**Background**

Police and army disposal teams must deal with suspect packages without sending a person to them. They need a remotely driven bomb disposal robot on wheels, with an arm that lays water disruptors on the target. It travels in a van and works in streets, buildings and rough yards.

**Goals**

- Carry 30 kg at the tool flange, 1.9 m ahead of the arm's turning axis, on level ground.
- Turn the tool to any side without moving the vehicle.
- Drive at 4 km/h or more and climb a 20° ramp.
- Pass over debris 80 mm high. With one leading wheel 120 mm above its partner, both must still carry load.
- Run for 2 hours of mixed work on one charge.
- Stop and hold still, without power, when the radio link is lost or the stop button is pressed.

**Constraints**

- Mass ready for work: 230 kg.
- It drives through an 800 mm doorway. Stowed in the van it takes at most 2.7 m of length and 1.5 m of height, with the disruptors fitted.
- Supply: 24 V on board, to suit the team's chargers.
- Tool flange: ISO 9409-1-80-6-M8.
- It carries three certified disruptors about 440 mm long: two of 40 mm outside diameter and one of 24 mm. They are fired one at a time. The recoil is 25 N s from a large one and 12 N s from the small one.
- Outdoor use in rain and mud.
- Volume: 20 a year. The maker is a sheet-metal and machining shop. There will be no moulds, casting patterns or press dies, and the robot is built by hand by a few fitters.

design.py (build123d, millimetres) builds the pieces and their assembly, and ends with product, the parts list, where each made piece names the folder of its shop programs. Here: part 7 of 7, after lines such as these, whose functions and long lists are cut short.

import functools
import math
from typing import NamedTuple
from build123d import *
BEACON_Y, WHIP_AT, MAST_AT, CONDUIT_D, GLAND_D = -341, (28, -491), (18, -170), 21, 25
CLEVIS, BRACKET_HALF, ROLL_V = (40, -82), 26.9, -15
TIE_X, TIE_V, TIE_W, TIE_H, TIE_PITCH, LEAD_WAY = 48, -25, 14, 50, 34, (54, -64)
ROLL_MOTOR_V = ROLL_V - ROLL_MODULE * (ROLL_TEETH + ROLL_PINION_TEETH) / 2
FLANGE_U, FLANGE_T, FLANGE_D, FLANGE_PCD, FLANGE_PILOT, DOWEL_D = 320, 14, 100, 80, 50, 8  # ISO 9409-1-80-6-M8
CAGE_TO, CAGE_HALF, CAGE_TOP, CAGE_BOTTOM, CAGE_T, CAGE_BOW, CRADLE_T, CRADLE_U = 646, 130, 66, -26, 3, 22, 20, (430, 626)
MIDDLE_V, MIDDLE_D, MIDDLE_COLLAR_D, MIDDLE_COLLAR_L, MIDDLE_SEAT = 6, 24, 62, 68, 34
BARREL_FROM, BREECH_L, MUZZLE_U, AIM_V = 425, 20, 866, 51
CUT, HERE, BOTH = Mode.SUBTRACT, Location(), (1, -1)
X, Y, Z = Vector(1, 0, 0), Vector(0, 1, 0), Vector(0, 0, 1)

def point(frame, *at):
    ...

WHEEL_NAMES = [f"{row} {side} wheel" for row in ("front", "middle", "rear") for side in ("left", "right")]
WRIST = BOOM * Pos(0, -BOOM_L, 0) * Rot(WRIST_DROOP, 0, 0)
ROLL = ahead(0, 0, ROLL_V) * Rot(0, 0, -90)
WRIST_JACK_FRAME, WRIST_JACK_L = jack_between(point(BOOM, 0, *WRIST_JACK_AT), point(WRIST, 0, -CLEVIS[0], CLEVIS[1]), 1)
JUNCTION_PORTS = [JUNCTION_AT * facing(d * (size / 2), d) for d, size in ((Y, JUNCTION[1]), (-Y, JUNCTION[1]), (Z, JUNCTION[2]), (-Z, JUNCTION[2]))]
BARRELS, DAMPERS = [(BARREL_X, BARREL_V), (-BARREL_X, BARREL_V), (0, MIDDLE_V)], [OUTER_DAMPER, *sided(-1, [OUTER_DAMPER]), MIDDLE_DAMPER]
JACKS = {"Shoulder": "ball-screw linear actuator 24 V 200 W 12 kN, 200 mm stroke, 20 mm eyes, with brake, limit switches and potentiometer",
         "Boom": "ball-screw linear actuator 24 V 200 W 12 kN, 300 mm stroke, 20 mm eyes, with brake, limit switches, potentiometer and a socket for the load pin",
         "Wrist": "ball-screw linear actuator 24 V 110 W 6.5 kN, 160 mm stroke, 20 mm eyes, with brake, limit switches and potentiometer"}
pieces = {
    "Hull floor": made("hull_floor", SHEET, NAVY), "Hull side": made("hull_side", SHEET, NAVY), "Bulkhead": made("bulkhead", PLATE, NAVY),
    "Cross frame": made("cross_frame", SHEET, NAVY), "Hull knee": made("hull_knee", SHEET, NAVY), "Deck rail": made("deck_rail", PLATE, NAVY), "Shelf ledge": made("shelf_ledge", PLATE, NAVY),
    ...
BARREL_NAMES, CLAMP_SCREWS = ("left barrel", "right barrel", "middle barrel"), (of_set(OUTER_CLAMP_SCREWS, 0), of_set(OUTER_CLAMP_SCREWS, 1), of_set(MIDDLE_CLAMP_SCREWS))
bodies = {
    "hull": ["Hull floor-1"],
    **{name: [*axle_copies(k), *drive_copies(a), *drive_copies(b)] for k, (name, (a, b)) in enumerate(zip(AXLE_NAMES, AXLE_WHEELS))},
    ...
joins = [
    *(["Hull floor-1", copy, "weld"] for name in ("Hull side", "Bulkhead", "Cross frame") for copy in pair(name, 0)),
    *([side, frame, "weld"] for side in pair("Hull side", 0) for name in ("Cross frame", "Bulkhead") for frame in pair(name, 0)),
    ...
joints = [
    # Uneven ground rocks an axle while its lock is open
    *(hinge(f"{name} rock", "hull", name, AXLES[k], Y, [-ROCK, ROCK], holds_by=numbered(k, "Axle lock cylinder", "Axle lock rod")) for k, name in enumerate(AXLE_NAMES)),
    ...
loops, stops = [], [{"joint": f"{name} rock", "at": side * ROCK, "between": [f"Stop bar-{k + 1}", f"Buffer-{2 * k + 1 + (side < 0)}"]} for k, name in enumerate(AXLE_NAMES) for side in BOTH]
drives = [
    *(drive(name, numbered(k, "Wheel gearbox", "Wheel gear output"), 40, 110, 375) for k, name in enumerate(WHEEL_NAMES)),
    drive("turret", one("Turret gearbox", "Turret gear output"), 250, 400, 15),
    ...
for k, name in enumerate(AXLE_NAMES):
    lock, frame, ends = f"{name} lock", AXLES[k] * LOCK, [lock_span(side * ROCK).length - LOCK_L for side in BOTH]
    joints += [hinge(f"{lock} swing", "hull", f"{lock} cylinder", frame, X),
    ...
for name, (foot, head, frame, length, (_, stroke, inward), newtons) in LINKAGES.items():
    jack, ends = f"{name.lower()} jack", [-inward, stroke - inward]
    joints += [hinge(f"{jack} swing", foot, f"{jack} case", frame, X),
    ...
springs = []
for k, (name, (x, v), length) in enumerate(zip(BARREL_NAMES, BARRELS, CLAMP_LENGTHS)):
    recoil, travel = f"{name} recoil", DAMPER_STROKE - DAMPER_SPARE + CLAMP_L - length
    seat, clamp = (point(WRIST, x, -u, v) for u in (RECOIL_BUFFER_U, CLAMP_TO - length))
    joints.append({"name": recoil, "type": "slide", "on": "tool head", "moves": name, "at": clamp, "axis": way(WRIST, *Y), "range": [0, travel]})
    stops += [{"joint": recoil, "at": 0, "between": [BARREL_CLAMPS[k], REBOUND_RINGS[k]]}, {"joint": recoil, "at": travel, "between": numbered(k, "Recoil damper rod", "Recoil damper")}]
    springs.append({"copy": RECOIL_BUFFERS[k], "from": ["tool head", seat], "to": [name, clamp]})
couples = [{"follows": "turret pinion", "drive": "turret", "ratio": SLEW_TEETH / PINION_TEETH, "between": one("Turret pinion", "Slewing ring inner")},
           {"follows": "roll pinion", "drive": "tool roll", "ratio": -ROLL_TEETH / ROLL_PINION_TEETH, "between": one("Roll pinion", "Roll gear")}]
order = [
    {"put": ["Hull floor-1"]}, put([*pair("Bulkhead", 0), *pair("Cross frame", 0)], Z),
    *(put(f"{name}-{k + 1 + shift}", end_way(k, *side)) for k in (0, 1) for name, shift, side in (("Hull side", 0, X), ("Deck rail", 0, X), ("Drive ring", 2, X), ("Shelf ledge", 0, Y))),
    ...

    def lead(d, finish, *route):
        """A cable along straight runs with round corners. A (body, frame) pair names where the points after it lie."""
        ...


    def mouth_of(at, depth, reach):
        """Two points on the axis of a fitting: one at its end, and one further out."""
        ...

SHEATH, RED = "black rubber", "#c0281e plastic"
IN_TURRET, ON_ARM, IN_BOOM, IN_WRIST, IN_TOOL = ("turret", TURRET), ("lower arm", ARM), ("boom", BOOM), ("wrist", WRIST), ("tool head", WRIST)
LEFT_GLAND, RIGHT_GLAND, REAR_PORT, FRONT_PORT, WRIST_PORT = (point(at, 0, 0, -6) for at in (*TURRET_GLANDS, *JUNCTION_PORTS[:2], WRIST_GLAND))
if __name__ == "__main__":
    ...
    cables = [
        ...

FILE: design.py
        lead(5, SHEATH, IN_BOOM, *mouth_of(JUNCTION_PORTS[2], 65, 18), (96, -300, 92), (76, MAST_AT[1], 53), (MAST_AT[0] + 10, MAST_AT[1], 53)),
        lead(6, SHEATH, IN_BOOM, *mouth_of(JUNCTION_PORTS[3], 65, 22), (20, -470, -104), (20, -540, -48), (14, -820, -44), ("wrist jack case", WRIST_JACK_FRAME), (10, -45, -20), (10, -45, 22)),
        lead(6, SHEATH, IN_WRIST, WRIST_PORT, (58, -126, -58), (33.5, -131, ROLL_MOTOR_V)),
        lead(6, SHEATH, IN_WRIST, WRIST_PORT, (48, -100, -28), (0, -140, ROLL_V), IN_TOOL, (0, -356, ROLL_V), (-28, -380, ROLL_V), (-28, -380, MIDDLE_V + 18)),
        lead(5, SHEATH, IN_WRIST, WRIST_PORT, (60, -120, -46), (LEAD_WAY[0], -170, LEAD_WAY[1]), (LEAD_WAY[0] - 2, -242, LEAD_WAY[1]), (118, -240, LEAD_WAY[1]), (132, -262, -135),
             IN_TOOL, (84, -325, -160), (30, -362, -120), (30, -362, MIDDLE_V + 18)),
        lead(4, SHEATH, IN_TOOL, (2, -CRADLE_U[0], AIM_V - 4), (0, -CAGE_TO, AIM_V - 4)), lead(3, SHEATH, IN_TOOL, (-3, -CRADLE_U[0], AIM_V - 4), (-3, -470, AIM_V - 4), (-26, -526, AIM_V + 4)),
        # Two leads to each of the three tools, slack enough for its recoil
        *(lead(2.5, RED, IN_TOOL, (9 * side, -u, CAGE_TOP), (14 * side, -u, CAGE_TOP + 14), (46 * side, 6 - u, CAGE_TOP + 8), (48 * side, -350, v + 6), (body, WRIST), (x, -385, v), (x, BREECH_L - BARREL_FROM, v))
          for (x, v), body, side, u in zip(BARRELS[:2] * 2 + BARRELS[2:] * 2, BARREL_NAMES[:2] * 2 + BARREL_NAMES[2:] * 2, BOTH * 3, (378, 378, 397, 397, 360, 360))),
    ]

    def jacks_at(*strokes):
        return {f"{name.lower()} jack": stroke for name, stroke in zip(JACKS, strokes)}

    product = {
        "name": "Six-wheeled bomb disposal robot", "yearly": 20, "pieces": pieces, "bodies": bodies, "joins": joins, "joints": joints, "loops": loops, "stops": stops, "springs": springs, "couples": couples, "drives": drives,
        "rolls": {"along": -Y, "wheels": [[name, f"Tyre-{k + 1}"] for k, name in enumerate(WHEEL_NAMES)]},
        "tools": [{"on": "Tool spindle-1", "at": point(WRIST * ROLL, 0, 0, FLANGE_U), "payload_kg": 30}],
        "order": order, "cables": cables,
        "tolerances": {"together": [["Trunnion", "Stop bar"], ["Trunnion", "Axle back"], ["Left elbow plate", "Right elbow plate"], ["Arm bar", "Left elbow plate"], ["Arm bar", "Right elbow plate"], ["Boom tube", "Boom lug"]]},
        "show": [{"move": {"roll": 500, **jacks_at(0, 0, 0)}, "seconds": 1.5},
                 {"move": {**jacks_at(10, 190, -70), "camera tilt": 35}, "seconds": 1.5},
                 {"move": {"turret": 40, **jacks_at(10, 190, -70), "camera pan": 30}, "seconds": 1},
                 {"move": {**jacks_at(150, 60, -20), "camera pan": 0, "camera tilt": 10}, "seconds": 1.5},
                 {"move": {"tool roll": 90, **jacks_at(150, 60, -20)}, "seconds": 1}, {"light": True, "seconds": 0.5},
                 {"move": {"turret": 0, **jacks_at(0, 0, 0), "tool roll": 0, "camera tilt": 0}, "seconds": 1.5}],
        "spec": {"grams": 230000, "volts": 24, "run_hours": 2, "use": "vehicle, outdoor"},
    }

    def plain(value):
        if isinstance(value, dict):
            return {key: plain(item) for key, item in value.items()}
        return [plain(item) for item in value] if isinstance(value, (list, tuple, Vector)) else value

    product = plain(product)
